Subject: Air-driven therapy glove, left hand, size M

We need a pneumatic hand rehabilitation glove for people recovering at home from a stroke. It has to open a clenched hand as well as close a weak one, with one air line for each digit, so that a therapist can also train a pinch. We expect to sell 20,000 a year of this hand and size.

The wearer's wrist is about 170 mm round and the palm 195 mm. The fingers are 55 to 60 mm round, the little finger slightly less, and the thumb about 70 mm. From straight to fist we want at least 180 degrees of total bend in each long finger, 160 in the little finger and 110 in the thumb, in about 2 s. Each digit should carry 0.1 kg at its fingertip pad. It must never bend a finger backwards. Sessions last 20 minutes, up to four times a day, indoors, on warm and often damp skin, so nothing hard may touch the hand.

Please keep the glove and its air lead under 350 g, and nothing higher than 30 mm above the skin, so that a loose sleeve passes over it. The palm has to stay free to hold a cup.

It plugs into our table unit, which supplies +100 kPa and -60 kPa. The unit has five nozzles in a row, 4.2 mm in diameter and 8 mm long, spaced 8, 8, 8 and 10 mm, with the thumb's nozzle beyond the wide space. The socket has a retaining lip at each side, 48.2 mm apart. The lead should reach at least 0.8 m. Air pressure must not push the plug off, but a carer must be able to pull it out to release the hand.

We are a volume maker of home-care goods. Our sewing machines handle only cloth that lies flat, so anything tall has to go on after sewing.

The designer's answer:

**1. What the finger asks of the air**

The hard case is opening: vacuum is the weaker supply, and a straight finger gives a load its longest lever. A 0.1 kg load weighs 0.98 N. On a long finger the pad lies 103.5 mm from the first bend and 80.5 mm from the second, so the bends need 0.98 × 0.1035 = 0.10 N m and 0.08 N m.

**2. Actuators on the back of the hand**

A bladder in the palm could open the hand, but it would fill the space where the cup goes. A plain inflatable tube on the back could curl a finger, but vacuum would flatten it instead of pulling the finger open. I choose a bellows tube along the back of each digit. The cloth under it lengthens far less than the bellows, so pressure curls the digit and vacuum straightens it. No rigid pivot has to match a knuckle.

**3. Bellows size and lever**

The bellows is 19 mm over the crests and 13 mm at the roots, with its axis 12.5 mm above the cloth.

- Vacuum gives 0.06 × 2430 = 146 N mm at a bend. The folds take back 1.9 N mm a degree. At straight, 0.11 N m is left at the first bend (18 degrees from its rest curve) and 0.09 N m at the others (30 degrees).
- Pressure gives 0.1 × 2200 = 220 N mm, or 0.22 N m, where the cloth cannot stretch.

The alternative is a thinner tube on a longer lever. A 15 mm bellows with 9 mm roots, raised until the stops over it (section 5) reach the 30 mm limit, has a mean area of 113 mm² at 17 mm. That is 0.06 × 113 × 17 = 115 N mm, but the longer lever works the folds harder. Even if they are only three quarters as stiff, they take back 0.75 × 1.9 × 18 × (17 / 12.5)² = 47 N mm at the first bend. The 0.07 N m left misses 0.10 N m.

**4. Holding a soft tube at a fixed height**

A free tube would buckle sideways and lose its lever. Clips hold it every 23 mm along the cloth, which gives each long finger five bends and the thumb and little finger four: 23 in all.

Each clip snaps on to a low foot sewn to the outside of the cloth. Tall fixed brackets would not pass the sewing machine. Two tenons in each clip take the thrust, and two sprung posts on the foot hold it down. If the clip's legs did not give at all, a post would be strained by 3 × 1.1 × 0.65 / (2 × 5²) = 4.3%. I therefore make the feet of PA6 and the stiff clips of ABS.

The inlet cap and first clip share one foot, 27 mm apart, so the bellows does not bend between them.

**5. Stretch where the hand stretches, none beyond**

Past the knuckle the feet butt end to end on a woven polyester tape, 10 × 0.4 mm. Thrust is 220 / 12.5 = 18 N, so the tape carries 18 / 4 = 4.5 MPa. Neoprene alone would stretch and waste the stroke. Ribs on the feet meet when the digit is straight, which stops 13 of the 23 bends from going backwards.

The first two bends of each digit have no tape, because the back of the hand lengthens in a fist. They keep about 60% of the push, 0.13 N m, which I accept. Their feet are no sure stop, as the cloth between them gives, and vacuum could bend a weak knuckle backwards. Each clip therefore has an arm at both sides that runs over the folds, 2 mm thick and 0.5 mm clear of them. It reaches half the clip spacing, 11.5 mm, so the arms of two clips meet when the digit is straight. The 0.11 N m that vacuum has left there presses them together with 0.11 / 0.0235 = 5 N. Where the cloth is stretched by 1 mm they meet 1 / 23.5 rad, or 2.4 degrees, late.

**6. A tube joined from short lengths**

Each bend has its own blown length, moulded in its rest curve: 18 degrees at the first bend and 30 at the others. Three moulds make all 23 lengths. Between lengths, the moulded outside of a neck fits a bored bell, and the 7.5 mm lap lies under a clip.

The price is 18 laps and 5 inlet joints that can leak. One blown tube per digit would remove the laps, and it is the first change I would examine. The cloth strips are also divided at each bend, which adds seams.

**7. Getting a clenched hand in**

The wrap is one blank of 3 mm loop-faced neoprene that closes on the palm, so no one has to force a fist through a cuff. Its pile takes hook patches wherever they land. One strap passes through the thumb's web and one between ring and little finger, and both hold on the palm.

The stalls are 55 mm round inside for the long fingers, 52 for the little finger and 68 for the thumb. They stretch to grip, except on a 55 mm finger: the long fingers' stalls must be cut tighter.

**8. Air path and release**

Five 5 × 3 mm tubes run in a ribbon to a wrist block, where joiners connect them to the feed tubes. The block takes the hose's pull. A needle could hardly reach into its 10 mm high base, so the base snaps on to two low plates, with sprung posts like those of the feet. The plates are sewn on under its middle only, so the wrap can curve round the wrist.

The narrowest bore is 1.4 mm, in the joiners. Bellows and hose hold roughly 0.135 L with the digits straight and 0.17 L in the fist. Going from 0.4 to 2 bar absolute takes 0.17 × 2 - 0.135 × 0.4 = 0.29 L of free air, so a 2 s stroke asks the table unit for about 9 L/min.

In the plug, 4 × 1.5 mm O-rings seal on the nozzles. The radial room is (6.6 - 4.2) / 2 = 1.2 mm, a squeeze of 20%. Pressure pushes the plug out with 5 × 13.9 mm² × 0.1 = 7 N. Two sprung arms hook behind the socket's lips, and squeezing them frees the plug.

**Making it at 20,000 a year**

- Bellows: blown in flexible PVC, with folds about 0.45 mm thick and plain lands of 1 mm. The ends are faced and the bells bored.
- Clips, caps, block and plug: injection-moulded ABS, with draft along each tool's opening direction.
- Feet and block plates: injection-moulded PA6. Wedges in the tool rise through the feet's tenon openings, and past the ends of the plates, to form the catches.
- Joiners: injection-moulded acetal, with slides for the barbs so that no parting line crosses a sealing ridge.
- Wrap, panels, straps, hole flaps and patches: die cut from flat cloth or hook tape.
- Stalls: neoprene stretched over a heated pad.
- Bought: tube, ribbon hose, stay tape, O-rings and two ST2.2 × 9.5 screws.

**Assembly and service**

1. Join each bellows chain in a curved cradle, from inlet cap to tip cap, and leak-test it.
2. Push hose and feed tubes on the joiners. Fit the plug, its O-rings and its face.
3. Sew a hook patch to each strap. Sew a flap by one edge beside each screw hole of the open wrap, while no posts stand in the way, then sew on the straps, the third patch and the two block plates.
4. Sew on the panels, then the feet with the stay tapes under them, then the stalls.
5. Snap the end caps of each bellows chain on to their feet, then the clips over the tube.
6. Snap the block base on to its plates, lay the joiners in it and cement the feed tubes into their caps. Screw on the cover through two holes in the wrap and fold the flaps over them.

The same holes give access for changing the hose. There are no wires or sensors on the glove.

**Check against the brief**

- Separate digits: met, with five independent lines.
- Opening a clenched hand: not shown. Vacuum leaves 0.09 to 0.11 N m at straight. I need the torque of a clenched hand from you, to size the bellows by.
- Bend: 200 degrees in long fingers, 180 in the little finger and 130 in the thumb are laid out, but the back of the hand lets the first bend move only about 6 of its 30 degrees. That leaves 176, 156 and 106. Not met: each later bend must curl 1 to 1.4 degrees further. Push falls towards the fist, so this is to be tested.
- Payload: 0.11 N m against 0.10 at the first bend and 0.09 against 0.08 at the second, for the load alone. The weight of glove and finger uses up that margin: an estimated 40 g, 45 mm from the second bend, asks 0.4 × 0.045 = 0.02 N m more. Not met: the bellows must be moulded in a flatter curve, to be worked out, which costs push in the fist. To be tested.
- Stroke of 2 s: to be tested with the table unit.
- No backward bending: all 23 bends have stops, 13 on the feet and 10 on the clips. Not met where the cloth is stretched, as the clip arms then meet late: they must be lengthened by that stretch, to be measured on a dummy hand.
- Soft contact: cloth lies under all hard parts. The cuff reaches 2 mm past the block towards the arm, but only 0.1 mm past its corner on the little finger's side, and must be widened there. A 1 mm cloth flap covers each of the two screw holes, where only the wrap's 3 mm thickness would keep the block off the skin. To be tested on wearers.
- Height: 3 + 12.5 + 9.5 = 25 mm over the bellows, and 25 + 0.5 + 2 = 27.5 mm over the clip arms. The ends of the 66 mm wide block stand off a round wrist, so the height there is to be tested on wearers.
- Mass: estimated at 280 to 310 g; to be weighed.
- Lead: met, 1 m against 0.8 m.
- Plug: its 4.4 mm ports match the nozzles' spacing, and its hooks span 49.6 mm behind lips 48.2 mm apart. Please tell me how deep and thick the lips are. Holding force, estimated above 30 N, and the squeeze that lets a carer pull it out are to be tested.
- Hand sizes: wrap and stalls to be tried on wearers.
- Daily duty: up to 80 × 60 / 4 = 1200 cycles a day, for a number of years that you have yet to state. Fatigue of the PVC folds, leakage of the laps and the hold of the PA6 posts, which damp softens, are to be tested.
- Free palm: no air part lies there, but the flaps, straps and hook patches overlap in several layers. The grip on a cup is to be tested.
- Flat sewing: the wrap lies flat and the clips, caps and block base snap on afterwards, but the needle has to reach round the formed stalls. Not met: the stalls must be cut flat and shaped by their seams, to a pattern that has to be worked out. To be tested on your machines.

The flatter bellows, the flat-cut and tighter stalls, the further curl, the longer clip arms and the wider cuff are not in the model below yet. I will let no one wear the glove before the longer clip arms have held against full vacuum on a jointed dummy hand, and order no tools before these changes are in.

design.py (build123d, millimetres) builds the pieces and their assembly, and ends with product, the parts list, where each made piece names the folder of its shop programs. Its other words: bodies: what moves as one, the first standing still; joins: how the copies of a body hold; joints: a tree, each at 0 in the pose drawn; flexible: thin and springy; stops: copies that meet at the end of a range; cables: drawn only; order: each copy with the way it comes from, and how far; show: about six seconds of the product at work; stands: false if it is held, hung or bolted down; mounted: what a wall, door or bench holds; slings: cloth or cord fast to two bodies; yearly: how many are made in a year; spec: the ratings, loads, sizes and flows of such a product; drives: what moves each axis; tools: tool points with their payload. Part 1 of 2:

FILE: design.py
"""Pneumatic hand rehabilitation glove, left hand, size M, with one air line for each digit.

A bellows tube lies on the back of each digit. Ribbed clips snap over it on to feet that are sewn to the outside of the
cloth, so that only cloth touches the hand. Pressure lengthens the tube and curls the digit; vacuum shortens it until
the digit is straight. Pump, valves and boards are in a table unit of their own: the ribbon hose ends at its plug.
"""
import functools
import math
from collections import defaultdict, namedtuple

from build123d import *


# ---- Chain. A station is a cap or clip: x toward the fingertip, z away from the cloth, origin on the cloth.
PITCH = 23  # station to station, along the cloth
ROOT_PITCH = 27  # inlet cap to first clip: both stand on one ribbed foot, so this section does not bend
AXIS_H = 12.5  # the bellows' axis over the cloth: the lever of the drive
CURL = 30  # bend of a finger section as it hangs
KNUCKLE = 18  # bend of the section on the back of the hand
KNUCKLE_MOST = 30  # its bend in the fist
DRAFT = 0.7

# ---- Bellows
CREST_D, ROOT_D, CREST_R, VALLEY_R = 19, 13, 1, 0.5
FOLDS, ROOT_FOLDS = 5, 4
SKIN, LAND_WALL = 0.45, 1  # the folds' mean wall, and the thicker plain lands; no fit lies on a bore as it is blown
NECK_D, NECK_L, NECK_STEP = 12, 8, 0.5  # the mould sizes the neck; it goes into the next bell up to its step, under the clip
NECK_GRIP = 0.1
BELL_BORE = NECK_D - NECK_GRIP  # bored in a split nest
INLET_NECK_D, INLET_NECK_L, INLET_SHOULDER = 9, 6.5, 1.5
FACE_ANGLE = 118  # open ends are faced to a cone, which is the bell's lead-in
TIP_EDGE = 1.5  # chamfer of the closed end

# ---- Clips and caps
CLIP_L, CLIP_W = 8.5, 18
ARM_W, ARM_T, ARM_ROOM = 6, 2, 0.5  # arms over the folds; those of two clips meet when the digit is straight
CLIP_GAP = ROOT_D + 2 * NECK_GRIP  # takes a lap that has swollen by its grip
TIP_CAP_L, CAP_CHAMFER, CAP_END, CAP_SEAM = 13, 1.5, 1.2, 0.2
INLET_L, INLET_W = 8, 15
INLET_GAP, SOCKET_WALL, INLET_SEAT_L = 10.4, 1.1, 7
RIB_D, RIB_H, RIB_STEP, ARCH_RIBS, LEG_RIBS = 1.6, 0.5, 2.2, 13, 4
SPIGOT_D, SPIGOT_L, NOSE_D, NOSE_L = 7.4, 5, 6.9, 2
LEAD_IN = 0.3

# ---- Feet. Two sprung posts catch in grooves of the legs; a tenon on each leg stands in a notch and takes the thrust.
FOOT_W, FOOT_T, FOOT_R = 17, 1.2, 2  # a foot is one pitch long, so that the feet of a finger form an unbroken band
SHORT_END = 7.5  # the band begins and ends so far from a station
STOP_H = 2.6  # ribs along the edges butt on those of the next foot when the digit is straight
TAPE_W, TAPE_T = 10, 0.4  # woven polyester stay tape under the band, caught in the feet's stitches
ROOT_FOOT_W, ROOT_HEEL, ROOT_WALL_H, ROOT_FLARE = 18, 8, 6, (8, 18)  # between these x the walls step out, to pass the first clip
TENON_L, TENON_Z, PLAY = 5.6, 0.2, 0.05
POST_L, POST_T, POST_H, CATCH_Z, CATCH = 4.8, 1.1, 7.8, 6.2, 0.7
CATCH_HOOK, CATCH_ROOM = 0.2, 0.25  # catch and ledge are hooked, so that a pull draws them together; the room past the catch lets it swing home
GUSSET_H = 4  # of an end foot, at its posts
SADDLE_W, SEW_X, SEW_L, SEW_W, SEW_DEPTH = 7, 5, 10, 1.2, 0.4  # the needle goes through the floor of two grooves
BEAM_T, BEAM_H = 1.6, 2.8  # cross beams, hollowed under the folds, back the legs at the height of the walls
INLET_NOTCHES, ROOT_NOTCHES = INLET_W - RIB_H, CLIP_W - RIB_H
ROOT_SEAMS = SEW_W - ROOT_HEEL, 10, 15, ROOT_PITCH + 8.5

# ---- Tubes: soft PVC 5 x 3, on barbs or solvent-bonded in seats that grip them
TUBE_D, TUBE_BORE = 5, 3
TUBE_SEAT_D, TUBE_SEAT_MOUTH, TUBE_SEAT_L = 4.75, 4.95, 9
BARB_L, BARB_SHANK, BARB_D, BARB_TIP, BARB_CONE, AIR_BORE = 5.5, 3.6, 4, 2.8, 2.5, 1.4
FLANGE_D, FLANGE_L, COLLAR_D, COLLAR_L = 7, 2, 5, 1.5  # tube joiner

# ---- Wrist block: x up the tubes, y toward the little finger, origin in the middle of its back
BLOCK_L, BLOCK_W, BLOCK_H, BLOCK_R, BLOCK_BACK_R = 38, 66, 18, 5, 2
OUTLET_PITCH, TUBE_Z = 10, BLOCK_H / 2
BLOCK_WALL, BLOCK_DRAFT, CRADLE_T, CRADLE_W, JOINER_X = 1.6, 2.5, 1, 50, -3
OUTLET_D, GRIP_D = 7.5, 4.4  # the feed tubes fan out freely; the hose is pinched where it leaves
FEED_STRAIGHT = 12  # x up to which the feed tubes run straight
SCREWS = [(-10, 26.4), (-10, -26.4)]  # ST2.2 x 9.5, next to the hose that they pinch; the cover fits one way
SEAM_ROWS, SEAM_HOLES, SEAM_PITCH, NEEDLE_D = (-11.5, 9), 7, 3, 1.4  # a low plate is sewn on at each, under the block's middle only, so the cloth curves away round the wrist
PLATE_L, PLATE_GAP = 9, 30  # a plate lies in a window of the base; its posts catch on the walls at the window's ends, between the tubes
DRIVER_HOLE = 6  # in the wrap, under each screw
HOLE_FLAP_W, HOLE_FLAP_SEAM, HOLE_FLAP_END = 10, 11, 4.8  # it covers the hole on the skin side: from the hole's centre to its sewn edge and to its free end
SCREW_SEAT, BOSS_D, PILOT_D, PILOT_END, HEAD_BORE, SHANK_BORE = 6.5, 6.6, 1.7, 16.6, 4.5, 2.4
POST_D, REGISTER_H, BLOCK_EDGE = 4.4, 1, 0.8  # the cover's screw posts seat on the bosses of the base, inside a collar

# ---- Ribbon hose and plug
RIBBON_PITCH, RIBBON_WEB = 5.2, 1.2
RIBBON_Z = 2 * RIBBON_PITCH + TUBE_D / 2
COIL_AT, COIL_R, COIL_PITCH, COIL_START, COIL_HALF_TURNS, COIL_END = (84, 49), 56, 7.5, 150, 5, 60
TAIL_DROP, TAIL_BACK, LAST_BEND_R, PLUG_TAIL = 19.5, 29, 17, 33  # no tube bends tighter than three diameters
PORT_PITCH, KEY_SHIFT = 8, 2  # the thumb's port stands further off, so that the plug goes on one way only
PLUG_W, PLUG_H, PLUG_L, BARREL_D, PORT_BORE = 43, 11, 20, 8.6, 2.6
FRONT_T, FACE_T, GRIP_RIBS, GRIP_RIB_T, GRIP_PITCH = 2, 1.5, 4, 1.4, 4.2
O_BORE, O_CORD = 4, 1.5
GLAND_D, GLAND_L, GLAND_PILOT = 6.6, 2, 1  # it is squeezed 20% on the pump unit's 4.2 x 8 nozzles
PORT_D, PORT_L = 4.4, 8
LATCH_W, LATCH_T, LATCH_GAP, LATCH_ROOT = 6, 1.3, 1.3, 2  # a sprung arm at each side hooks behind the lip of the pump unit's socket
LATCH_CATCH, LATCH_IN, LATCH_HOOK_X, LATCH_PAD_X = 0.7, 30, -2.5, -7.5  # its hook, with the angle of the lead-in, and the pad that is squeezed to free it
LATCH_X = GRIP_RIB_T / 2 - FRONT_T / 2 - GRIP_RIBS * GRIP_PITCH  # it springs from the last rib
LATCH_Y = PLUG_W / 2 + LATCH_GAP + LATCH_T + LATCH_CATCH

# ---- Cloth. A flat pattern has its outer face at z = 0. A fold starts at (x, y), is crossed along heading, and turns away from the outer face by angle.
Fold = namedtuple("Fold", "x y heading angle radius")
WRAP_T, PANEL_T, STALL_T, STRAP_T, HOOK_T = 3, 2, 1.5, 1.5, 1.5
FLAT = 7  # cloth that lies flat to each side of a station, under the foot
FINGER_W, THUMB_W, THUMB_SHIFT, PANEL_ROOT_W, TIP_REACH = 25, 33, -5, 22, 18
THUMB_BASE_W, THUMB_BASE_SHIFT = 27, -3  # where the thumb's strip turns from black to orange
Stall = namedtuple("Stall", "width depth bends mouth")  # mouth: how far it reaches back from the station before its first bend
# Graded to size M. They run 70, 42 and 44 to the tip and are 55, 52 and 68 round inside, so each grips its digit and stops short of the web
STALLS = {"Finger stall": Stall(FINGER_W, 11.5, 2, 8), "Little finger stall": Stall(FINGER_W, 9.5, 1, 2), "Thumb stall": Stall(THUMB_W, 10.5, 1, 4)}
THREAD_D, STITCH, EDGE_INSET, EDGE_THROW, SLEEVE_THROW = 0.4, 1.4, 0.3, 1, 6

UPRIGHT = Location(Plane((0, 0, 0), x_dir=(0, 0, 1), z_dir=(0, -1, 0)))
BACK = Pos(2, -2, 51) * Rot(0, 3, 0) * Rot(3, 0, 0) * Rot(0, 0, -13) * UPRIGHT
BLOCK_ON_WRAP = Pos(-2, -2)
BLOCK = BACK * BLOCK_ON_WRAP
Digit = namedtuple("Digit", "x y heading sections full_curl stall")  # x, y, heading: its inlet cap on the flat wrap
DIGITS = {
    "little": Digit(54, 50, 20, 3, 180, "Little finger stall"),
    "ring": Digit(75, 25, 24, 4, 200, "Finger stall"),
    "middle": Digit(84, 8, 14, 4, 200, "Finger stall"),
    "index": Digit(81, -14, 10, 4, 200, "Finger stall"),
    "thumb": Digit(58, -36, -15, 3, 130, "Thumb stall"),
}
BAND_START = 3  # the first station past the knuckle
LITTLE_FOLD, LITTLE_SIDE = Fold(60, 40, 96, -21, 8), Fold(54, 57, 114, 110, 8)
# The thumb's base slopes away, so that the thumb curls against the index; on a hand the soft wrap carries it further round
THUMB_FOLD, THUMB_VALLEY, THUMB_SIDE = Fold(76, -21, -82, 15, 8), Fold(57, -48, -96, -22, 8), Fold(57, -62, -88, 100, 4)
PALM = Pos(60, 0, -27) * Rot(180, 0, 0)
HOOK_BITE = 0.5  # hooks sink into the pile
LAYER = HOOK_T - HOOK_BITE


# ---- Folding flat patterns
def crossing(fold):
    return Pos(fold.x, fold.y) * Rot(0, 0, fold.heading)


def allowance(fold, t):
    return math.radians(abs(fold.angle)) * (fold.radius + t / 2)


def past(fold, t, part=1.0):
    """Takes the flat pattern to where it lies once that part of the fold is behind it."""
    centre = -t - fold.radius if fold.angle > 0 else fold.radius
    turn = Pos(0, 0, centre) * Rot(0, fold.angle * part, 0) * Pos(-allowance(fold, t) * part, 0, -centre)
    return crossing(fold) * turn * crossing(fold).inverse()


def facet(folds, t):
    return functools.reduce(lambda place, fold: place * past(fold, t), folds, Location())


def landing(before, t, plane, radius):
    """The fold after those before it that lays the cloth's outer face in the XY plane of plane."""
    target = Plane(facet(before, t).inverse() * plane)
    normal, reach = target.z_dir, radius + t
    way = Vector(normal.X, normal.Y).normalized()
    start = way * (((target.origin + Vector(0, 0, reach)).dot(normal) - reach) / way.dot(normal))
    return Fold(start.X, start.Y, math.degrees(math.atan2(way.Y, way.X)), math.degrees(math.acos(normal.Z)), radius)


def on(place, x, y, radius=0):
    """A corner of a flat pattern, given in the frame place."""
    spot = (place * Pos(x, y)).position
    return (spot.X, spot.Y, radius)


def flat_pattern(corners):
    """The blank: corners as (x, y, radius)."""
    with BuildSketch() as blank:
        with BuildLine():
            Polyline(*[c[:2] for c in corners], close=True)
        make_face()
        for x, y, radius in corners:
            if radius:
                fillet(blank.vertices().sort_by_distance((x, y, 0))[0], radius)
    return blank.sketch


def curved(corners, fold, t):
    """The cloth within one fold, lofted through its cross-sections."""
    length, local = allowance(fold, t), [on(crossing(fold).inverse(), *c[:2]) for c in corners]
    stops = sorted({0, 1, *(round(u / length, 4) for u, _, _ in local if 0.01 < u / length < 0.99)})

    def rib(part, within):
        u, edges = part * length, zip(local, local[1:] + local[:1])
        ends = sorted(a[1] + (b[1] - a[1]) * (u - a[0]) / (b[0] - a[0]) for a, b in edges if (a[0] < within * length) != (b[0] < within * length))
        first, last = max(zip(ends[::2], ends[1::2]), key=lambda span: span[1] - span[0])
        return past(fold, t, part) * crossing(fold) * Wire.make_polygon([(u, first, 0), (u, last, 0), (u, last, -t), (u, first, -t)])

    steps = lambda a, b: max(2, math.ceil(abs(fold.angle) * (b - a) / 15))
    return [Solid.make_loft([rib(a + (b - a) * k / steps(a, b), (a + b) / 2) for k in range(steps(a, b) + 1)]) for a, b in zip(stops, stops[1:])]


def draped(corners, t, wings, holes=()):
    """A blank as it lies in the glove. Each wing is a list of folds, from the flat middle outward; holes (x, y, d) lie in the middle."""
    cut = lambda shape, fold, at, keep: shape.split(Plane(crossing(fold) * Pos(at, 0) * Rot(0, 90, 0)), keep)
    middle, flats, bends = flat_pattern(corners).face(), [], []
    for wing in wings:
        rest, place = middle, Location()
        middle = cut(middle, wing[0], 0, Keep.BOTTOM)
        for fold, then in zip(wing, [*wing[1:], None]):
            bends += [place * solid for solid in curved(corners, fold, t)]
            rest, place = cut(rest, fold, allowance(fold, t), Keep.TOP), place * past(fold, t)
            flats.append((place, cut(rest, then, 0, Keep.BOTTOM) if then else rest))
    with BuildPart() as cloth:
        add([place * Solid.extrude(face, (0, 0, -t)) for place, face in [(Location(), middle), *flats]] + bends)
        for x, y, d in holes:
            with Locations((x, y)):
                Cylinder(d / 2, 3 * t, mode=Mode.SUBTRACT)
    return cloth.part


# ---- Stations
def inlet_on_wrap(name):
    return Pos(DIGITS[name].x, DIGITS[name].y) * Rot(0, 0, DIGITS[name].heading)


def bends_of(name):
    return [KNUCKLE] + [CURL] * DIGITS[name].sections


def stations(name):
    side = {"little": [LITTLE_FOLD], "thumb": [THUMB_FOLD]}.get(name, [])
    row = [BACK * facet(side, WRAP_T) * inlet_on_wrap(name)]
    row.append(row[0] * Pos(ROOT_PITCH, 0))
    for bend in bends_of(name):
        row.append(row[-1] * Pos(PITCH / 2, 0) * Rot(0, bend, 0) * Pos(PITCH / 2, 0))
    return row


STATIONS = {name: stations(name) for name in DIGITS}
LANES = [2, 1, 0, -1, -2]  # of the five air lines, little finger to thumb


# ---- Bellows. The origin is on the axis, at the face of the clip before it.
def fold_frame(bend, part):
    """The frame on the axis at that part of a section's folds."""
    if not bend:
        return Pos(INLET_SHOULDER + part * (ROOT_PITCH - (CLIP_L + INLET_L) / 2 - INLET_SHOULDER), 0)
    radius = AXIS_H + (PITCH - CLIP_L) / 2 / math.tan(math.radians(bend / 2))
    return Pos(0, 0, -radius) * Rot(0, bend * part, 0) * Pos(0, 0, radius)


def fold_arcs(place, bend, less):
    """The valleys and crests of a section, each as rings (frame, x, radius); less gives their inside."""
    folds = FOLDS if bend else ROOT_FOLDS
    run = (fold_frame(bend, 0.5 / folds).position - fold_frame(bend, 0).position).length
    rise = (CREST_D - ROOT_D) / 2 - CREST_R - VALLEY_R
    flank = math.atan2(rise, run) + math.asin((CREST_R + VALLEY_R) / math.hypot(rise, run))

    def arc(at, centre, radius, first, last):
        turns = [flank * (first + (last - first) * k / 4) for k in range(5)]
        return [(place * fold_frame(bend, at / folds), abs(radius) * math.sin(a), centre + radius * math.cos(a)) for a in turns]

    valley, crest = (ROOT_D / 2 + VALLEY_R, -VALLEY_R - less), (CREST_D / 2 - CREST_R, CREST_R - less)
    return [arc(k / 2, *(crest if k % 2 else valley), -(k > 0), k < 2 * folds) for k in range(2 * folds + 1)]


TIP_END = TIP_CAP_L - CLIP_L / 2
STUB_L = TIP_CAP_L - CAP_END - PLAY  # the closed end, under the tip cap
PAST_FIRST_CLIP = Pos(ROOT_PITCH + (CLIP_L - INLET_L) / 2, 0)


def folds_end(kind):
    return PAST_FIRST_CLIP * fold_frame(KNUCKLE, 1) if kind == "root" else fold_frame(CURL, 1)


def bellows_body(kind, inside=False, longer=0):
    """The outside of the root, finger or tip bellows, or the room in it; longer lengthens its open ends."""
    skin, land, start, end = SKIN * inside, LAND_WALL * inside, Location(), folds_end(kind)
    rings = lambda place, *outline: [[(place, x, r)] for x, r in outline]
    if kind == "root":
        bands = rings(start, (-INLET_NECK_L - longer, INLET_NECK_D / 2 - land), (land / 4, INLET_NECK_D / 2 - land)) + fold_arcs(start, 0, skin)
        if inside:
            bands += rings(PAST_FIRST_CLIP, (land - CLIP_L, ROOT_D / 2 - land), (-land, ROOT_D / 2 - land))
        bands += fold_arcs(PAST_FIRST_CLIP, KNUCKLE, skin)
    else:
        bell = [(-NECK_L - longer, BELL_BORE / 2), (-NECK_STEP, BELL_BORE / 2)] if inside else [(-NECK_L - longer, ROOT_D / 2)]
        bands = rings(start, *bell) + fold_arcs(start, CURL, skin)
    if kind == "tip":
        bands += rings(end, *[(land, ROOT_D / 2 - land)] * inside, (STUB_L - TIP_EDGE - land / 2, ROOT_D / 2 - land), (STUB_L - land, ROOT_D / 2 - TIP_EDGE - land / 2))
    else:
        bands += rings(end, (NECK_STEP, NECK_D / 2 - land), (NECK_L + longer, NECK_D / 2 - land))
    bands = [[place * Pos(x, 0) * Rot(0, -90, 0) * Wire.make_circle(r) for place, x, r in band] for band in bands]
    shells = [Shell.make_loft(band) for band in bands if len(band) > 1] + [Shell.make_loft([a[-1], b[0]], ruled=True) for a, b in zip(bands, bands[1:])]
    return Solid(Shell([Face(bands[0][0]), *[face for shell in shells for face in shell.faces()], Face(bands[-1][0])])).fix()


def mouths(kind):
    """The open ends, each as a frame whose z points in, and its diameter."""
    first_d, first_l = (INLET_NECK_D, INLET_NECK_L) if kind == "root" else (ROOT_D, NECK_L)
    return [(Pos(-first_l, 0) * Rot(0, 90, 0), first_d)] + [(folds_end(kind) * Pos(NECK_L, 0) * Rot(0, -90, 0), NECK_D)] * (kind != "tip")


def bellows(kind):
    with BuildPart() as length:
        add(bellows_body(kind))
        add(bellows_body(kind, True, 1), mode=Mode.SUBTRACT)
        for mouth, d in mouths(kind):
            with Locations(mouth):
                Cone(d / 2, d / 4, d / 4 / math.tan(math.radians(FACE_ANGLE / 2)), align=(Align.CENTER, Align.CENTER, Align.MIN), mode=Mode.SUBTRACT)
    return length.part


def make_root_bellows():
    return bellows("root")


def make_finger_bellows():
    return bellows("finger")


def make_tip_bellows():
    return bellows("tip")


# ---- Clips and caps
def lean(length, draft=DRAFT):
    return abs(length) * math.tan(math.radians(draft))


def turned(outline, height=AXIS_H):
    """A round body about the air line; outline as (x, radius)."""
    with BuildPart() as body:
        with BuildSketch(Plane.XY.offset(height)):
            Polygon((outline[0][0], 0), *outline, (outline[-1][0], 0), align=None)
        revolve(axis=Axis((0, 0, height), (1, 0, 0)))
    return body.part


def barb(root, way):
    """Outline of a barb for tube 5 x 3, from its root to its tip."""
    ridge = root + way * (BARB_L - BARB_CONE)
    return [(root, BARB_D / 2), (root + way * 0.8, BARB_SHANK / 2), (ridge - way * 0.5, BARB_SHANK / 2), (ridge, BARB_D / 2), (root + way * BARB_L, BARB_TIP / 2)]


def air_way(waist, *mouths):
    """Outline of an air bore that widens from x = waist to its mouths."""
    return [(x, AIR_BORE / 2 + lean(x - waist)) for x in sorted((waist, *mouths))]


def tube_seat(mouth, length=TUBE_SEAT_L):
    """Outline of the seat of a tube, from its mouth to its floor."""
    return [(mouth, TUBE_SEAT_MOUTH / 2 + LEAD_IN / 2), (mouth + 2 * LEAD_IN, TUBE_SEAT_MOUTH / 2), (mouth + length, TUBE_SEAT_D / 2)]


def arch(width, length, edge=0):
    """The ribbed arch with its tenons, drawn from the station over length (negative: toward the wrist); edge chamfers its far end."""
    way, radius = math.copysign(1, length), width / 2 - RIB_H
    inset = radius + RIB_H - RIB_D / 2
    ribs = [(inset * math.cos(a), AXIS_H + inset * math.sin(a)) for a in (math.pi * k / (ARCH_RIBS - 1) for k in range(ARCH_RIBS))]
    ribs += [(side * inset, AXIS_H - RIB_STEP * (k + 1)) for side in (-1, 1) for k in range(LEG_RIBS)]
    with BuildPart() as body:
        for x, less in [(0, 0), (length - way * edge, lean(length))] + [(length, edge)] * bool(edge):
            with BuildSketch(Plane.YZ.offset(x)):
                with BuildLine():
                    r, sole = radius - less, FOOT_T + lean(x)
                    Polyline((r, AXIS_H), (r, sole), (-r, sole), (-r, AXIS_H))
                    ThreePointArc((-r, AXIS_H), (0, AXIS_H + r), (r, AXIS_H))
                make_face()
        loft(ruled=True)
        with BuildSketch(Plane.YZ):
            with Locations((0, TENON_Z)):
                Rectangle(2 * (radius - 2 * PLAY), FOOT_T, align=(Align.CENTER, Align.MIN))
        extrude(amount=way * TENON_L / 2, taper=DRAFT)
        with Locations(*[Plane.YZ * Pos(y, z) * Rot(0, 90 - 90 * way, 0) for y, z in ribs]):
            Cone(RIB_D / 2, RIB_D / 2 - lean(length), abs(length) - edge - 0.1 * bool(edge), align=(Align.CENTER, Align.CENTER, Align.MIN))
    return body.part


def hollow(gap, start, end, socket_d=0):
    """The room between the legs, with the grooves that the posts catch in, up to the arch or to the wall of a socket. It widens from x = start to end."""
    with BuildPart() as room:
        for x in (start, end):
            more = math.copysign(lean(x), x * (end - start))
            y, ledge, top = gap / 2 + more, CATCH_Z - CATCH_ROOM - more, POST_H + more
            side = [(y + 2 * LEAD_IN, 0), (y, 3 * LEAD_IN), (y, ledge + CATCH_HOOK), (y + CATCH, ledge), (y + CATCH, top - CATCH), (y, top)]
            crown = AXIS_H + y
            if socket_d:
                r, crown = socket_d / 2 + SOCKET_WALL - more, AXIS_H - socket_d / 2 - SOCKET_WALL + more
                side += [(y, top + LEAD_IN), (math.sqrt(r**2 - (AXIS_H - top - LEAD_IN) ** 2), top + LEAD_IN)]
            else:
                side += [(y, AXIS_H)]
            with BuildSketch(Plane.YZ.offset(x)):
                with BuildLine():
                    Polyline(*[(-u, z) for u, z in side[::-1]], *side)
                    ThreePointArc(side[-1], (0, crown), (-side[-1][0], side[-1][1]))
                make_face()
        loft(ruled=True)
    return room.part


def make_clip():
    half, under = CLIP_L / 2, AXIS_H + CREST_D / 2 + ARM_ROOM
    web = (half - LEAD_IN, ARM_W - ARM_T, AXIS_H + CLIP_W / 2 - RIB_D, under + ARM_T / 2)
    arms = (PITCH / 2, ARM_W, under, under + ARM_T)
    with BuildPart() as clip:
        add([arch(CLIP_W, half), arch(CLIP_W, -half)])
        for reach, width, low, top in (web, arms):
            for x in (-reach, 0, reach):
                with BuildSketch(Plane.YZ.offset(x)):
                    with Locations((0, (low + top) / 2)):
                        Rectangle(width - 2 * lean(x), top - low - 2 * lean(x))
            loft(ruled=True)
        add([hollow(CLIP_GAP, 0, half), hollow(CLIP_GAP, 0, -half)], mode=Mode.SUBTRACT)
    return clip.part


def tip_cap_room():
    return hollow(CLIP_GAP, TIP_END - CAP_END, -CLIP_L / 2)


def make_tip_cap():
    # It is cemented over the closed end of the bellows, and is no part of the air path
    with BuildPart() as cap:
        add([arch(CLIP_W, -CLIP_L / 2), arch(CLIP_W, TIP_END, CAP_CHAMFER / 2)])
        add(tip_cap_room(), mode=Mode.SUBTRACT)
        with Locations((TIP_END, 0, AXIS_H)):  # the fine seam down its face
            Box(2 * CAP_SEAM, 2 * CAP_SEAM, 2 * AXIS_H, mode=Mode.SUBTRACT)
    return cap.part


INLET_MOUTH = -INLET_L / 2 - SPIGOT_L - NOSE_L


def inlet_cap_rooms():
    """The room for the posts, and the socket that takes the inlet neck by its moulded outside."""
    floor, mouth, r = CAP_END - INLET_L / 2, INLET_L / 2, INLET_NECK_D / 2
    socket = [(floor, r), (mouth - LEAD_IN, r + lean(mouth - floor)), (mouth, r + LEAD_IN)]
    return [hollow(INLET_GAP, floor, mouth, INLET_NECK_D), turned(socket)]


def inlet_air_way():
    floor = INLET_MOUTH + INLET_SEAT_L
    return turned(tube_seat(INLET_MOUTH, INLET_SEAT_L) + [(floor, TUBE_BORE / 2), (CAP_END - INLET_L / 2, TUBE_BORE / 2 - lean(CAP_END))])


def make_inlet_cap():
    half, step = INLET_L / 2, INLET_MOUTH + NOSE_L
    with BuildPart() as cap:
        add([arch(INLET_W, half), arch(INLET_W, -half, CAP_CHAMFER / 3)])
        add(turned([(-half, SPIGOT_D / 2 + lean(SPIGOT_L)), (step, SPIGOT_D / 2), (step, NOSE_D / 2 + lean(NOSE_L)), (INLET_MOUTH, NOSE_D / 2)]))
        add([*inlet_cap_rooms(), inlet_air_way()], mode=Mode.SUBTRACT)
    return cap.part


# ---- Feet: sewn to the flat cloth before the stalls are
def posts(gap, length=POST_L):
    """Two posts that catch in legs so far apart."""
    y = gap / 2 - PLAY
    with BuildPart() as pair:
        with BuildSketch(Plane.YZ):
            Polygon((y - POST_T - lean(POST_H), 0), (y - lean(POST_H), 0), (y, CATCH_Z + CATCH_HOOK), (y + CATCH, CATCH_Z), (y + CATCH, CATCH_Z + LEAD_IN),
                    (y - LEAD_IN, POST_H), (y - POST_T, POST_H), align=None)
            mirror(about=Plane.YZ)
        extrude(amount=length / 2, both=True)
    return pair.part


def notches(gap, width):
    """The openings in a plate for the tenons, under the catches."""
    with BuildPart() as room:
        with BuildSketch(Plane.YZ):
            Rectangle(width, FOOT_T, align=(Align.CENTER, Align.MIN))
            Rectangle(gap - 2 * PLAY - 2 * lean(POST_H), FOOT_T, align=(Align.CENTER, Align.MIN), mode=Mode.SUBTRACT)
        extrude(amount=TENON_L / 2 + PLAY, both=True)
    return room.part


def saddle():
    """The rib that cradles the land of the bellows."""
    with BuildPart() as rib:
        with BuildSketch(Plane.XY.offset(FOOT_T)):
            Rectangle(FOOT_T, SADDLE_W)
        extrude(amount=POST_H - FOOT_T, taper=DRAFT)
        add(turned([(-FOOT_T, CLIP_GAP / 2), (FOOT_T, CLIP_GAP / 2)]), mode=Mode.SUBTRACT)
    return rib.part


def sewing_grooves(*xs):
    with BuildPart() as grooves:
        with BuildSketch(Plane.XY.offset(FOOT_T)):
            with Locations(*[(x, 0) for x in xs]):
                SlotOverall(SEW_L, SEW_W, rotation=90)
        extrude(amount=-SEW_DEPTH)
    return grooves.part


def foot(front):
    """A plate from half a pitch behind the station to x = front. An end that meets the next foot is square and has stop ribs."""
    ends = [-1] + [1] * (front == PITCH / 2)
    with BuildPart() as plate:
        with BuildSketch() as outline:
            with Locations((-PITCH / 2, 0)):
                Rectangle(PITCH / 2 + front, FOOT_W, align=(Align.MIN, Align.CENTER))
            if front < PITCH / 2:
                fillet(outline.vertices().group_by(Axis.X)[-1], FOOT_R)
        extrude(amount=FOOT_T)
        with BuildSketch(Plane.XZ):
            for way in ends:
                Polygon(*[(way * x, z) for x, z in [(CLIP_L / 2 + LEAD_IN, FOOT_T), (PITCH / 2, FOOT_T), (PITCH / 2, STOP_H), (SHORT_END, STOP_H)][::way]], align=None)
        extrude(amount=FOOT_W / 2, both=True)
        with Locations((0, 0, FOOT_T)):
            Box(PITCH, FOOT_W - 2 * FOOT_T, STOP_H, align=(Align.CENTER, Align.CENTER, Align.MIN), mode=Mode.SUBTRACT)
        add([notches(CLIP_GAP, CLIP_W), sewing_grooves(-SEW_X, SEW_X)], mode=Mode.SUBTRACT)
        add([posts(CLIP_GAP), saddle()])
    return plate.part


def make_foot():
    # The feet of a band are sewn butted on the stay tape. The tape takes the thrust and is their hinge; the plates bear the pull of vacuum
    return foot(PITCH / 2)


def make_end_foot():
    # It bears the whole moment of a section, both ways, so each post runs on past its notch as a gusset
    with BuildPart() as end:
        with BuildSketch(Plane.XZ):
            Polygon((-PITCH / 2, 0), (SHORT_END, 0), (POST_L / 2, GUSSET_H), (-POST_L / 2, GUSSET_H), align=None)
        extrude(amount=FOOT_W / 2, both=True)
        add(posts(CLIP_GAP, PITCH), mode=Mode.INTERSECT)
        add(foot(SHORT_END))
    return end.part


ROOT_FRONT = ROOT_PITCH + PITCH / 2
ROOT_CLIP_W = CLIP_W + 4 * PLAY  # between the walls at the first clip


def flared(back, narrow, wide):
    """Plan of the root foot or of its walls: narrow at the inlet cap, wide at the first clip."""
    side = [(back, narrow / 2), (ROOT_FLARE[0], narrow / 2), (ROOT_FLARE[1], wide / 2), (ROOT_FRONT, wide / 2)]
    return [(x, -y) for x, y in side] + side[::-1]


def make_root_foot():
    # Inlet cap and first clip stand on it, each boxed in by cross beams. The walls run on past the clip, sloping down to the height of the stop ribs
    back, inside, outside = -INLET_L / 2 - PLAY, INLET_W + 4 * PLAY, ROOT_CLIP_W + 2 * FOOT_T
    off = 2 * PLAY + BEAM_T / 2
    beams = [(INLET_L / 2 + off, inside), *[(ROOT_PITCH + way * (CLIP_L / 2 + off), ROOT_CLIP_W) for way in (-1, 1)]]
    with BuildPart() as wall:
        with BuildSketch(Plane.XY.offset(FOOT_T)) as plan:
            Polygon(*flared(back - BEAM_T, inside + 2 * FOOT_T, outside), align=None)
            Polygon(*flared(back, inside, ROOT_CLIP_W), align=None, mode=Mode.SUBTRACT)
            fillet([corner for end in plan.vertices().group_by(Axis.X)[:2] for corner in end], BEAM_T / 2)
        extrude(amount=ROOT_WALL_H - FOOT_T, taper=DRAFT)
        with BuildSketch(Plane.XY.offset(FOOT_T)):
            for x, span in beams:
                with Locations((x, 0)):
                    Rectangle(BEAM_T, span + FOOT_T)
        extrude(amount=ROOT_WALL_H - FOOT_T, taper=DRAFT)
        add(turned([(0, AXIS_H - BEAM_H), (ROOT_FRONT, AXIS_H - BEAM_H)]), mode=Mode.SUBTRACT)
        with BuildSketch(Plane.XZ):
            Polygon((beams[-1][0] + BEAM_T / 2, ROOT_WALL_H), (ROOT_FRONT, STOP_H), (ROOT_FRONT, ROOT_WALL_H), align=None)
        extrude(amount=outside, both=True, mode=Mode.SUBTRACT)
    with BuildPart() as root:
        with BuildSketch() as outline:
            Polygon(*flared(-ROOT_HEEL, ROOT_FOOT_W, outside + ROOT_FOOT_W - inside - 2 * FOOT_T), align=None)
            fillet(outline.vertices().group_by(Axis.X)[0], FOOT_R)
        extrude(amount=FOOT_T)
        add([notches(INLET_GAP, INLET_NOTCHES), Pos(ROOT_PITCH, 0) * notches(CLIP_GAP, ROOT_NOTCHES)], mode=Mode.SUBTRACT)
        add(sewing_grooves(*ROOT_SEAMS), mode=Mode.SUBTRACT)
        add([wall.part, posts(INLET_GAP), Pos(ROOT_PITCH, 0) * posts(CLIP_GAP), Pos(ROOT_PITCH, 0) * saddle()])
    return root.part


# ---- Finger strips and stalls. A pattern is (corners, thickness, wings).
def panel_fold(bend):
    return Fold(FLAT, 0, 0, bend, (PITCH / 2 - FLAT) / math.tan(math.radians(bend / 2)) - PANEL_T)


def panel(bend, root_w, width, tip=False, root_shift=0, shift=0):
    # A panel is cut one pitch long, as the feet are sewn to it flat. The curl gathers it by a few tenths at each end.
    fold = panel_fold(bend)
    station = 2 * FLAT + allowance(fold, PANEL_T)
    start = (station - PITCH) / 2
    end, radius = (station + TIP_REACH, width / 2 - 0.1) if tip else (start + PITCH, 0)
    corners = [(start, root_shift - root_w / 2, 0), (end, shift - width / 2, radius), (end, shift + width / 2, radius), (start, root_shift + root_w / 2, 0)]
    return corners, PANEL_T, [[fold]]


PATTERNS = {
    "Knuckle panel": panel(KNUCKLE, PANEL_ROOT_W, FINGER_W),
    "Finger panel": panel(CURL, FINGER_W, FINGER_W),
    "Fingertip panel": panel(CURL, FINGER_W, FINGER_W, tip=True),
    "Thumb root panel": panel(KNUCKLE, PANEL_ROOT_W, THUMB_BASE_W, False, 0, THUMB_BASE_SHIFT),
    "Thumb base panel": panel(CURL, THUMB_BASE_W, THUMB_W, False, THUMB_BASE_SHIFT, THUMB_SHIFT),
    "Thumb panel": panel(CURL, THUMB_W, THUMB_W, False, THUMB_SHIFT, THUMB_SHIFT),
    "Thumb tip panel": panel(CURL, THUMB_W, THUMB_W, True, THUMB_SHIFT, THUMB_SHIFT),
}
SKIN_R = panel_fold(CURL).radius  # of the strip's skin side, in a bend


def along_strip(section, bends, front, back):
    """Solids that carry a section on the YZ plane along the skin side of a strip: from x = front at its last station, through so many bends, and back further."""
    place, solids = Location(), []
    for k in range(bends + 1):
        first, last = (FLAT if k else front), (-FLAT if k < bends else -back)
        solids.append(place * Pos(last, 0) * Solid.extrude(section, (first - last, 0, 0)))
        if k < bends:
            solids.append(place * Pos(-FLAT, 0) * Solid.revolve(section, CURL, Axis((0, 0, -SKIN_R), (0, -1, 0))))
            place = place * Pos(-FLAT, 0, -SKIN_R) * Rot(0, -CURL, 0) * Pos(-FLAT, 0, SKIN_R)
    return solids


def stall_body(name, less=0, higher=0):
    """The outside of a stall under the last station, rim at z = 0, run on past its mouth; less gives the room in it."""
    width, depth, bends, mouth = STALLS[name]
    half, nose = width / 2 - less, TIP_REACH - width / 2
    with BuildSketch(Plane.YZ) as side:
        Ellipse(half, depth - less)
        Rectangle(width, width, align=(Align.MAX, Align.MAX), mode=Mode.INTERSECT)
        if higher:
            Rectangle(half, higher, align=(Align.MAX, Align.MIN))
    with BuildSketch(Plane.YZ) as section:
        add(side.sketch_local)
        mirror(about=Plane.YZ)
    with BuildPart() as body:
        revolve(Pos(nose, 0) * side.sketch, Axis((nose, 0, 0), (0, 0, 1)), 180)
        add(along_strip(section.sketch.face(), bends, nose, mouth + depth + higher))
    return body.part


def stall_mouth(name):
    """The plane that the mouth is trimmed in, looking into the stall: square to the last link, or after two bends parallel to it."""
    _, _, bends, mouth = STALLS[name]
    place = Location()
    for _ in range(bends):
        place = place * Pos(-FLAT, 0, -SKIN_R) * Rot(0, -CURL, 0) * Pos(-FLAT, 0, SKIN_R)
    return Plane((place * Pos(-mouth, 0)).position, z_dir=(1, 0, 0) if bends == 1 else (0, 0, 1))


def stall(name):
    # One piece from the mouth to the closed tip, sewn to the strip round its rim
    with BuildPart() as sleeve:
        add(stall_body(name))
        add(stall_body(name, STALL_T, 1), mode=Mode.SUBTRACT)
        split(bisect_by=stall_mouth(name))
    return sleeve.part


# ---- Wrist wrap: one blank goes round the hand and closes on the palm
LITTLE_WING = [LITTLE_FOLD, LITTLE_SIDE]
LITTLE_WING.append(landing(LITTLE_WING, WRAP_T, PALM, LITTLE_SIDE.radius))
THUMB_WING = [THUMB_FOLD, THUMB_VALLEY, THUMB_SIDE]
THUMB_WING.append(landing(THUMB_WING, WRAP_T, PALM * Pos(0, 0, -WRAP_T - LAYER), THUMB_SIDE.radius))
OUTER_FLAP, INNER_FLAP = (facet(wing, WRAP_T).inverse() * PALM for wing in (LITTLE_WING, THUMB_WING))  # the palm's frame on the flat blank
CUFF = [(18, 33), (-23, 31), (-23, -62)]  # lower edge, across the back and under the block
THUMB_WEB = [(107, -35)]  # upper edge, between index and thumb
THUMB_HOLE = [(100, -57), (96, -80)]  # upper edge, outside the thumb
FLAP_R = 12
# In the palm's frame: x toward the fingers, y toward the thumb. The outer flap is cut back above the cuff, so that it can be drawn 90 further,
# round a wrist of 170 and a palm of 195, before it meets the block or the thumb; the inner flap then slides on under it
OUTER_EDGE = [(-60, -34, 0), (-64, 26, FLAP_R), (-42, 26, FLAP_R), (-12, -12, FLAP_R), (28, -12, FLAP_R), (30, -70, 0)]
INNER_EDGE = [(24, 52, 0), (21, -26, 8), (-24, -46, 8), (-61, -8, 8), (-66, 52, 0)]
CLOSURE = PALM * Pos(-32, -11, -WRAP_T) * Rot(0, 0, -45)


def wrap_pattern():
    top = [on(inlet_on_wrap(name), ROOT_PITCH, side * PANEL_ROOT_W / 2) for name in DIGITS for side in (1, -1)]
    plain = lambda edge: [(x, y, 0) for x, y in edge]
    corners = [*plain(CUFF[::-1]), *[on(OUTER_FLAP, *c) for c in OUTER_EDGE], *top[:-2], *plain(THUMB_WEB), *top[-2:], *plain(THUMB_HOLE), *[on(INNER_FLAP, *c) for c in INNER_EDGE]]
    return corners, WRAP_T, [LITTLE_WING, THUMB_WING], [(*on(BLOCK_ON_WRAP, x, y)[:2], DRIVER_HOLE) for x, y in SCREWS]


PATTERNS["Wrist wrap"] = wrap_pattern()

# ---- Straps: box-stitched to the back of the wrap; their hook patches hold on the pile of the palm
STRAP_TOP = LAYER + STRAP_T  # outer face of a strap that lies on its patch
PALM_STRAP_AT, PALM_ARCH, PALM_STRAP_L, PALM_STRAP_W = Pos(73, -27.4), Fold(38, 0, -16, 110, 10), 197, 28
TAB_L, PALM_TAB_W, WEB_W = 30, 5, 16
STEP_X, STEP_L, STEP_ANGLE, STEP_R = 155, 10, 17.5, 8  # past the narrow strap it drops onto the wrap
SLEEVE_X, SLEEVE_L, SLEEVE_W, SLEEVE_T, SEAM_GAP = 95, 46, 33, 1, 0.4
NARROW_AT, NARROW_L, NARROW_W = Pos(29, 24) * Rot(0, 0, 21), 240, 16
# It passes between the ring and little chains; its slack loop is long enough to go round the web of those fingers
NARROW_TURNS = [Fold(35, 0, 0, -5, 20), Fold(70, 0, 2, 95, 5), Fold(89, 0, 0, -85, 3), Fold(119, 0, 1.5, 85, 4)]
NARROW_TAB_W, NARROW_WEB_W, NARROW_WEB_END = 10, 6, 165
HOOKS = {"Closure hook patch": (54, 25), "Strap hook patch": (20, 18), "Small hook patch": (36, 10)}
HOOK_INSET = 6  # from the end of a strap

PALM_STRAP = facet([THUMB_FOLD], WRAP_T) * PALM_STRAP_AT * Pos(0, 0, STRAP_T)
NARROW = NARROW_AT * Pos(0, 0, STRAP_T)


def arched(place, folds, height):
    """Those folds, and the one that then lays a strap at that height over the palm."""
    return [*folds, landing(folds, STRAP_T, place.inverse() * PALM * Pos(0, 0, height), folds[-1].radius)]


def strap(widths, end_radius, start_radius=0):
    """Corners of a strap from its widths (x, width)."""
    radii = [start_radius, *[0] * (len(widths) - 2), end_radius]
    side = [(x, -w / 2, r) for (x, w), r in zip(widths, radii)]
    return side + [(x, -y, r) for x, y, r in side[::-1]]


NARROW_FOLDS = arched(NARROW, NARROW_TURNS, STRAP_TOP)
PALM_FOLDS = arched(PALM_STRAP, [PALM_ARCH], STRAP_TOP + 3 * SLEEVE_T) + [Fold(STEP_X, 0, 0, STEP_ANGLE, STEP_R), Fold(STEP_X + STEP_L, 0, 0, -STEP_ANGLE, STEP_R)]
PALM_WIDTHS = [(0, PALM_TAB_W), (TAB_L, WEB_W), (SLEEVE_X, PALM_STRAP_W), (PALM_STRAP_L, PALM_STRAP_W)]
NARROW_WIDTHS = [(0, NARROW_TAB_W), (TAB_L, NARROW_TAB_W), (TAB_L + 4, NARROW_WEB_W), (NARROW_WEB_END, NARROW_WEB_W),
                 (NARROW_WEB_END + 15, NARROW_W), (NARROW_L, NARROW_W)]
SLEEVE_FOLD = Fold(0, SLEEVE_W / 2 - 2 * SLEEVE_T, 90, 180, SLEEVE_T)
SLEEVE_GIRTH = 2 * (2 * SLEEVE_FOLD.y + allowance(SLEEVE_FOLD, SLEEVE_T)) - SEAM_GAP
PATTERNS |= {
    # Each strap is gathered where it passes between two chains, and is cut to that taper
    "Palm strap": (strap(PALM_WIDTHS, PALM_STRAP_W / 2 - 0.5, 2), STRAP_T, [PALM_FOLDS]),
    "Narrow strap": (strap(NARROW_WIDTHS, NARROW_W / 2 - 0.5, NARROW_TAB_W / 2 - 0.5), STRAP_T, [NARROW_FOLDS]),
    "Strap sleeve": (strap([(0, SLEEVE_GIRTH), (SLEEVE_L, SLEEVE_GIRTH)], 0), SLEEVE_T, [[SLEEVE_FOLD], [SLEEVE_FOLD._replace(y=-SLEEVE_FOLD.y, heading=-90)]]),
    "Hole flap": (strap([(-HOLE_FLAP_SEAM, HOLE_FLAP_W), (HOLE_FLAP_END, HOLE_FLAP_W)], 1, 1), SLEEVE_T, []),
    **{name: (strap([(-length / 2, width), (length / 2, width)], 1, 1), HOOK_T, []) for name, (length, width) in HOOKS.items()},
}


def make_wrist_wrap():
    return draped(*PATTERNS["Wrist wrap"])


def make_knuckle_panel():
    return draped(*PATTERNS["Knuckle panel"])


def make_finger_panel():
    return draped(*PATTERNS["Finger panel"])


def make_fingertip_panel():
    return draped(*PATTERNS["Fingertip panel"])


def make_thumb_root_panel():
    return draped(*PATTERNS["Thumb root panel"])


def make_thumb_base_panel():
    return draped(*PATTERNS["Thumb base panel"])


def make_thumb_panel():
    return draped(*PATTERNS["Thumb panel"])


def make_thumb_tip_panel():
    return draped(*PATTERNS["Thumb tip panel"])


def make_finger_stall():
    return stall("Finger stall")


def make_little_finger_stall():
    return stall("Little finger stall")


def make_thumb_stall():
    return stall("Thumb stall")


def make_narrow_strap():
    return draped(*PATTERNS["Narrow strap"])


def make_palm_strap():
    return draped(*PATTERNS["Palm strap"])


def make_strap_sleeve():
    return draped(*PATTERNS["Strap sleeve"])


def make_closure_hook_patch():
    return draped(*PATTERNS["Closure hook patch"])


def make_strap_hook_patch():
    return draped(*PATTERNS["Strap hook patch"])


def make_small_hook_patch():
    return draped(*PATTERNS["Small hook patch"])


def make_hole_flap():
    return draped(*PATTERNS["Hole flap"])


# ---- Wrist block: two shells that part in the plane of the tubes
def block_body(way, less=0):
    """The cover's outside (way 1) or the base's (way -1); less gives the room in it."""
    radius = (BLOCK_R if way > 0 else BLOCK_BACK_R) - less
    with BuildPart() as body:
        with BuildSketch(Plane((0, 0, TUBE_Z), (1, 0, 0), (0, 0, way))):
            Rectangle(BLOCK_L - 2 * less, BLOCK_W - 2 * less)
        extrude(amount=BLOCK_H / 2 - less, taper=BLOCK_DRAFT)
        fillet(body.faces().sort_by(Axis.Z)[-(way > 0)].edges().filter_by(Axis.X), max(radius, BLOCK_EDGE))
        if not less:
            fillet([e for end in (0, -1) for e in body.faces().sort_by(Axis.X)[end].edges() if abs(e.center().Z - TUBE_Z) > 0.1], BLOCK_EDGE)
    return body.part


def block_shell(way, boss_d):
    """Wall, cradles of the joiners, screw bosses (the base's with a rib to the wall), and notches for the tubes."""
    parting = Plane((0, 0, TUBE_Z), (1, 0, 0), (0, 0, way))
    with BuildPart() as inner:
        with BuildSketch(parting):
            with Locations((JOINER_X, 0)), GridLocations(FLANGE_L + CRADLE_T + 0.3, 0, 2, 1):
                Rectangle(CRADLE_T, CRADLE_W)
            for x, y in SCREWS:
                with Locations(Pos(x, way * y) * Rot(0, 0, math.copysign(90, way * y))):
                    Circle(boss_d / 2)
                    if way < 0:
                        Rectangle(BOSS_D, CRADLE_T, align=(Align.MIN, Align.CENTER))
        extrude(amount=BLOCK_H / 2, taper=-DRAFT)
        add(block_body(way, BLOCK_WALL / 2), mode=Mode.INTERSECT)
    with BuildPart() as shell:
        add(block_body(way))
        add(block_body(way, BLOCK_WALL), mode=Mode.SUBTRACT)
        add(inner.part)
        for x, d, length in ((BLOCK_L / 2, OUTLET_D, 3 * BLOCK_WALL), (-BLOCK_L / 2, GRIP_D, 3 * BLOCK_WALL), (JOINER_X, COLLAR_D + 0.3, FLANGE_L + 2 * COLLAR_L + 1)):
            with Locations(*[(x, lane * OUTLET_PITCH, TUBE_Z) for lane in LANES]):
                Cylinder(d / 2, length, rotation=(0, 90, 0), mode=Mode.SUBTRACT)
    return shell.part


def bore(d, start, end):
    """A drafted round at each screw, d across at z = start and narrower toward end."""
    with BuildPart() as pins:
        with BuildSketch(Plane.XY.offset(start)):
            with Locations(*SCREWS):
                Circle(d / 2)
        extrude(amount=end - start, taper=DRAFT)
    return pins.part


def head_bores():
    return bore(HEAD_BORE + 2 * lean(SCREW_SEAT), 0, SCREW_SEAT)


def make_block_base():
    with BuildPart() as base:
        add([block_shell(-1, BOSS_D), bore(BOSS_D, TUBE_Z, TUBE_Z + REGISTER_H)])
        add([head_bores(), bore(POST_D + 0.4, TUBE_Z + REGISTER_H, TUBE_Z), bore(SHANK_BORE + 0.1, TUBE_Z, SCREW_SEAT)], mode=Mode.SUBTRACT)
        with BuildSketch(Plane.XY.offset(BLOCK_WALL / 2)):  # the walls that the plates' posts catch on
            with Locations(*[(x, 0) for x in SEAM_ROWS]):
                Rectangle(PLATE_L, PLATE_GAP + 2 * BLOCK_WALL)
        extrude(amount=CATCH_Z - CATCH_ROOM - BLOCK_WALL / 2, taper=DRAFT)
        with BuildSketch():  # the windows between them
            with Locations(*[(x, 0) for x in SEAM_ROWS]):
                Rectangle(PLATE_L + 4 * PLAY, PLATE_GAP)
        extrude(amount=CATCH_Z, taper=-DRAFT, mode=Mode.SUBTRACT)
    return base.part


def make_block_plate():
    # It is sewn to the flat wrap, and the base snaps down over its posts
    with BuildPart() as plate:
        with BuildSketch():
            Rectangle(PLATE_L, PLATE_GAP - 2 * PLAY - 2 * lean(POST_H))
        extrude(amount=FOOT_T)
        add(posts(PLATE_GAP))
        with GridLocations(0, SEAM_PITCH, 1, SEAM_HOLES):
            Cylinder(NEEDLE_D / 2, 3 * FOOT_T, mode=Mode.SUBTRACT)
    return plate.part


def make_block_cover():
    with BuildPart() as cover:
        add(block_shell(1, POST_D))
        add(bore(PILOT_D + 0.1, TUBE_Z, PILOT_END), mode=Mode.SUBTRACT)
    return cover.part


JOINER_SHOULDER = FLANGE_L / 2 + COLLAR_L

def make_tube_joiner():
    half = [(FLANGE_L / 2, FLANGE_D / 2), (FLANGE_L / 2, COLLAR_D / 2), (JOINER_SHOULDER, COLLAR_D / 2), *barb(JOINER_SHOULDER, 1)]
    tip = half[-1][0]
    with BuildPart() as joiner:
        add(turned([(-x, r) for x, r in half[::-1]] + half, 0))
        add(turned(air_way(0, -tip, tip), 0), mode=Mode.SUBTRACT)
    return joiner.part


# ---- Hose plug: x toward the pump unit from the front of its body, y along the row of ports
PORTS = [Pos(0, lane * PORT_PITCH + (-KEY_SHIFT if lane == LANES[-1] else KEY_SHIFT) / 2) for lane in LANES]
SEAT_FLOOR = TUBE_SEAT_L - PLUG_L


def tube_seats():
    return [at * turned(tube_seat(-PLUG_L), 0) for at in PORTS]


def port_bores():
    """Gland, room for the nozzle, and the air way to the tube."""
    gland = -GLAND_L - GLAND_PILOT
    outline = [(SEAT_FLOOR, PORT_BORE / 2), (-PORT_L, PORT_BORE / 2 + lean(PORT_L)), (-PORT_L, PORT_D / 2), (gland, PORT_D / 2 + lean(PORT_L)), (gland, GLAND_D / 2),
               (-LEAD_IN, GLAND_D / 2), (0, GLAND_D / 2 + LEAD_IN)]
    return [at * turned(outline, 0) for at in PORTS]


def port_mouths():
    outline = [(-GLAND_PILOT, PORT_D / 2), (FACE_T / 2, PORT_D / 2 + lean(FACE_T)), (FACE_T, PORT_D / 2 + FACE_T / 2)]
    return [at * turned(outline, 0) for at in PORTS]


def latch():
    """An arm that runs forward beside the plug, with its root, pad and hook."""
    back, under = LATCH_Y - LATCH_CATCH, PLUG_W / 2 + LATCH_GAP
    tip = LATCH_HOOK_X + LEAD_IN + (LATCH_CATCH + LEAD_IN) / math.tan(math.radians(LATCH_IN))
    with BuildPart() as arm:
        with BuildSketch() as outline:
            Polygon((LATCH_X - LATCH_ROOT, PLUG_W / 2 - LATCH_T), (LATCH_X, PLUG_W / 2 - LATCH_T), (LATCH_X, under), (tip, under), (tip, back - LEAD_IN), (LATCH_HOOK_X + LEAD_IN, LATCH_Y),
                    (LATCH_HOOK_X, LATCH_Y), (LATCH_HOOK_X, back), (LATCH_X + LATCH_CATCH, back), (LATCH_X, LATCH_Y), (LATCH_X - LATCH_ROOT, LATCH_Y), align=None)
            fillet(outline.vertices().sort_by_distance((LATCH_X, under, 0))[0], LATCH_GAP / 2)
            with Locations((LATCH_PAD_X, back)):
                Trapezoid(LATCH_W / 2, LATCH_CATCH, 45, align=(Align.CENTER, Align.MIN))
        extrude(amount=LATCH_W / 2, both=True, taper=DRAFT)
    return arm.part


def make_hose_plug():
    # The arms go in with 4 N and hold over 30 N, against the 7 N of the pressure. A squeeze of 5 N frees them, and pulling the plug vents the glove
    with BuildPart() as plug:
        with BuildSketch():
            Rectangle(2 * FRONT_T, 2 * PLUG_W)
            with Locations(*[(-FRONT_T / 2 - (k + 1) * GRIP_PITCH, 0) for k in range(GRIP_RIBS)]):
                Rectangle(GRIP_RIB_T, 2 * PLUG_W)
        extrude(amount=PLUG_H, both=True, taper=DRAFT)
        with BuildSketch(Plane.YZ):
            SlotOverall(PLUG_W, PLUG_H)
        extrude(amount=-PLUG_L, mode=Mode.INTERSECT)
        with Locations(*PORTS):
            add(turned([(-PLUG_L, BARREL_D / 2), (0, BARREL_D / 2)], 0))
        add([latch(), Rot(180, 0, 0) * latch()])
        add(tube_seats() + port_bores(), mode=Mode.SUBTRACT)
    return plug.part


def make_plug_face():
    # Its five pilots stand in the glands and shut the O-rings in
    pilot = GLAND_D / 2 - PLAY
    with BuildPart() as face:
        with BuildSketch(Plane.YZ):
            SlotOverall(PLUG_W, PLUG_H)
        extrude(amount=FACE_T, taper=DRAFT)
        with Locations(*PORTS):
            add(turned([(-GLAND_PILOT, pilot - LEAD_IN / 2), (0, pilot)], 0))
        add(port_mouths(), mode=Mode.SUBTRACT)
    return face.part


# ---- Bought parts
def ahead(place, x):
    return (place * Pos(x, 0)).position


def link_curve(start, end, ease):
    """A curve that leaves the frame start along its x and meets the frame end along its x."""
    handle = ease * (end.position - start.position).length
    return Edge.make_bezier(start.position, ahead(start, handle), ahead(end, -handle), end.position)


def tube(start, first, end, last, ease=0.4):
    """Tube 5 x 3 between two frames, straight for so far at each end."""
    a, b = start * Pos(first, 0), end * Pos(-last, 0)
    path = [Edge.make_line(start.position, a.position)] if first else []
    path += [link_curve(a, b, ease)] + ([Edge.make_line(b.position, end.position)] if last else [])
    with BuildPart() as hose:
        with BuildSketch(Plane(start * Plane.YZ.location)):
            Circle(TUBE_D / 2)
            Circle(TUBE_BORE / 2, mode=Mode.SUBTRACT)
        sweep(path=Wire(path))
    return hose.part


def down_lane(lane, x):
    """A frame in the block that looks down an air line, toward the hose."""
    return BLOCK * Pos(x, lane * OUTLET_PITCH, TUBE_Z) * Rot(0, 0, 180)


def make_feed_tube(name):
    start = STATIONS[name][0] * Pos(INLET_MOUTH + INLET_SEAT_L, 0, AXIS_H) * Rot(0, 0, 180)
    shoulder = JOINER_X + JOINER_SHOULDER
    return tube(start, INLET_SEAT_L, down_lane(LANES[list(DIGITS).index(name)], shoulder), FEED_STRAIGHT - shoulder)


# Frames along the ribbon: x along it, y across its five tubes
RIBBON_START = BLOCK * Pos(-BLOCK_L / 2 - TAIL_DROP, 0, TUBE_Z - TAIL_BACK) * Rot(0, 90, 0)
COIL_ARCS = [(COIL_R - k * COIL_PITCH / 2, 180 if k < COIL_HALF_TURNS else COIL_END) for k in range(COIL_HALF_TURNS + 1)] + [(LAST_BEND_R, 90)]
COIL_FRAMES = [Pos(*COIL_AT, RIBBON_Z) * Rot(0, 0, COIL_START) * Pos(COIL_R, 0) * Rot(0, 0, -90) * Rot(90, 0, 0)]
for coil_r, coil_turn in COIL_ARCS:
    COIL_FRAMES.append(COIL_FRAMES[-1] * Pos(0, 0, coil_r) * Rot(0, -coil_turn, 0) * Pos(0, 0, -coil_r))
PLUG = COIL_FRAMES[-1] * Pos(PLUG_TAIL + PLUG_L, LATCH_Y - RIBBON_Z)


def make_ribbon_hose():
    with BuildSketch(Plane.YZ) as section:
        Rectangle(4 * RIBBON_PITCH, RIBBON_WEB)
        with GridLocations(RIBBON_PITCH, 0, len(LANES), 1):
            Circle(TUBE_D / 2)
            Circle(TUBE_BORE / 2, mode=Mode.SUBTRACT)
    face, lead, count = section.sketch.face(), link_curve(RIBBON_START, COIL_FRAMES[0], 0.33), 10
    twist = []  # the ribbon leaves the block lying flat and turns on edge before the coil
    for k in range(count + 1):
        turn = math.pi / 4 * (1 - math.cos(math.pi * k / count))
        across = Plane(RIBBON_START).y_dir * math.cos(turn) + Vector(0, 0, math.sin(turn))
        way = lead.tangent_at(k / count)
        twist.append(Location(Plane(lead.position_at(k / count), way, way.cross(across))))
    rims = [face.outer_wire(), *[Wire.make_circle(TUBE_BORE / 2, Plane.YZ).moved(Pos(0, lane * RIBBON_PITCH)) for lane in LANES]]
    outside, *bores = [Solid.make_loft([place * rim for place in twist]) for rim in rims]
    shoulder = JOINER_X - JOINER_SHOULDER
    with BuildPart() as ribbon:
        add(outside.cut(*bores))
        for place, (radius, turn) in zip(COIL_FRAMES, COIL_ARCS):
            revolve(place * face, Axis((place * Pos(0, 0, radius)).position, (0, 0, -1)), turn)
        for lane, port in zip(LANES, PORTS):  # both ends are split into single tubes
            add(tube(down_lane(lane, shoulder), BLOCK_L / 2 + shoulder, RIBBON_START * Pos(0, lane * RIBBON_PITCH), 0))
            add(tube(COIL_FRAMES[-1] * Pos(0, lane * RIBBON_PITCH), 0, PLUG * port * Pos(SEAT_FLOOR, 0), TUBE_SEAT_L))
    return ribbon.part


def make_block_screw():
    # Tapping screw ST2.2 x 9.5
    with BuildPart() as screw:
        with BuildSketch(Plane.XZ):
            Polygon((0, -9.5), (0.2, -9.5), (1.1, -7.7), (1.1, 0), (2.1, 0), (2.1, 1.1), (1.4, 1.8), (0, 1.8), align=None)
        revolve(axis=Axis.Z)
    return screw.part


def make_o_ring():
    with BuildPart() as ring:
        Torus((O_BORE + O_CORD) / 2, O_CORD / 2)
    return ring.part


# ---- Where the copies lie
places = defaultdict(list)


def put(piece, place):
    places[piece].append(place)
    return f"{piece}-{len(places[piece])}"


def way_of(place, *direction):
    return [round(v, 4) for v in Plane(place).from_local_coords(direction) - place.position]


def point(place, *spot):
    return [round(v, 3) for v in (place * Pos(*spot)).position]


SKIN_SIDE = Pos(0, 0, -PANEL_T)
Chain = namedtuple("Chain", "clips feet bellows panels stall tube joiner")  # copies by station; a bellows or panel counts with the station after its bend
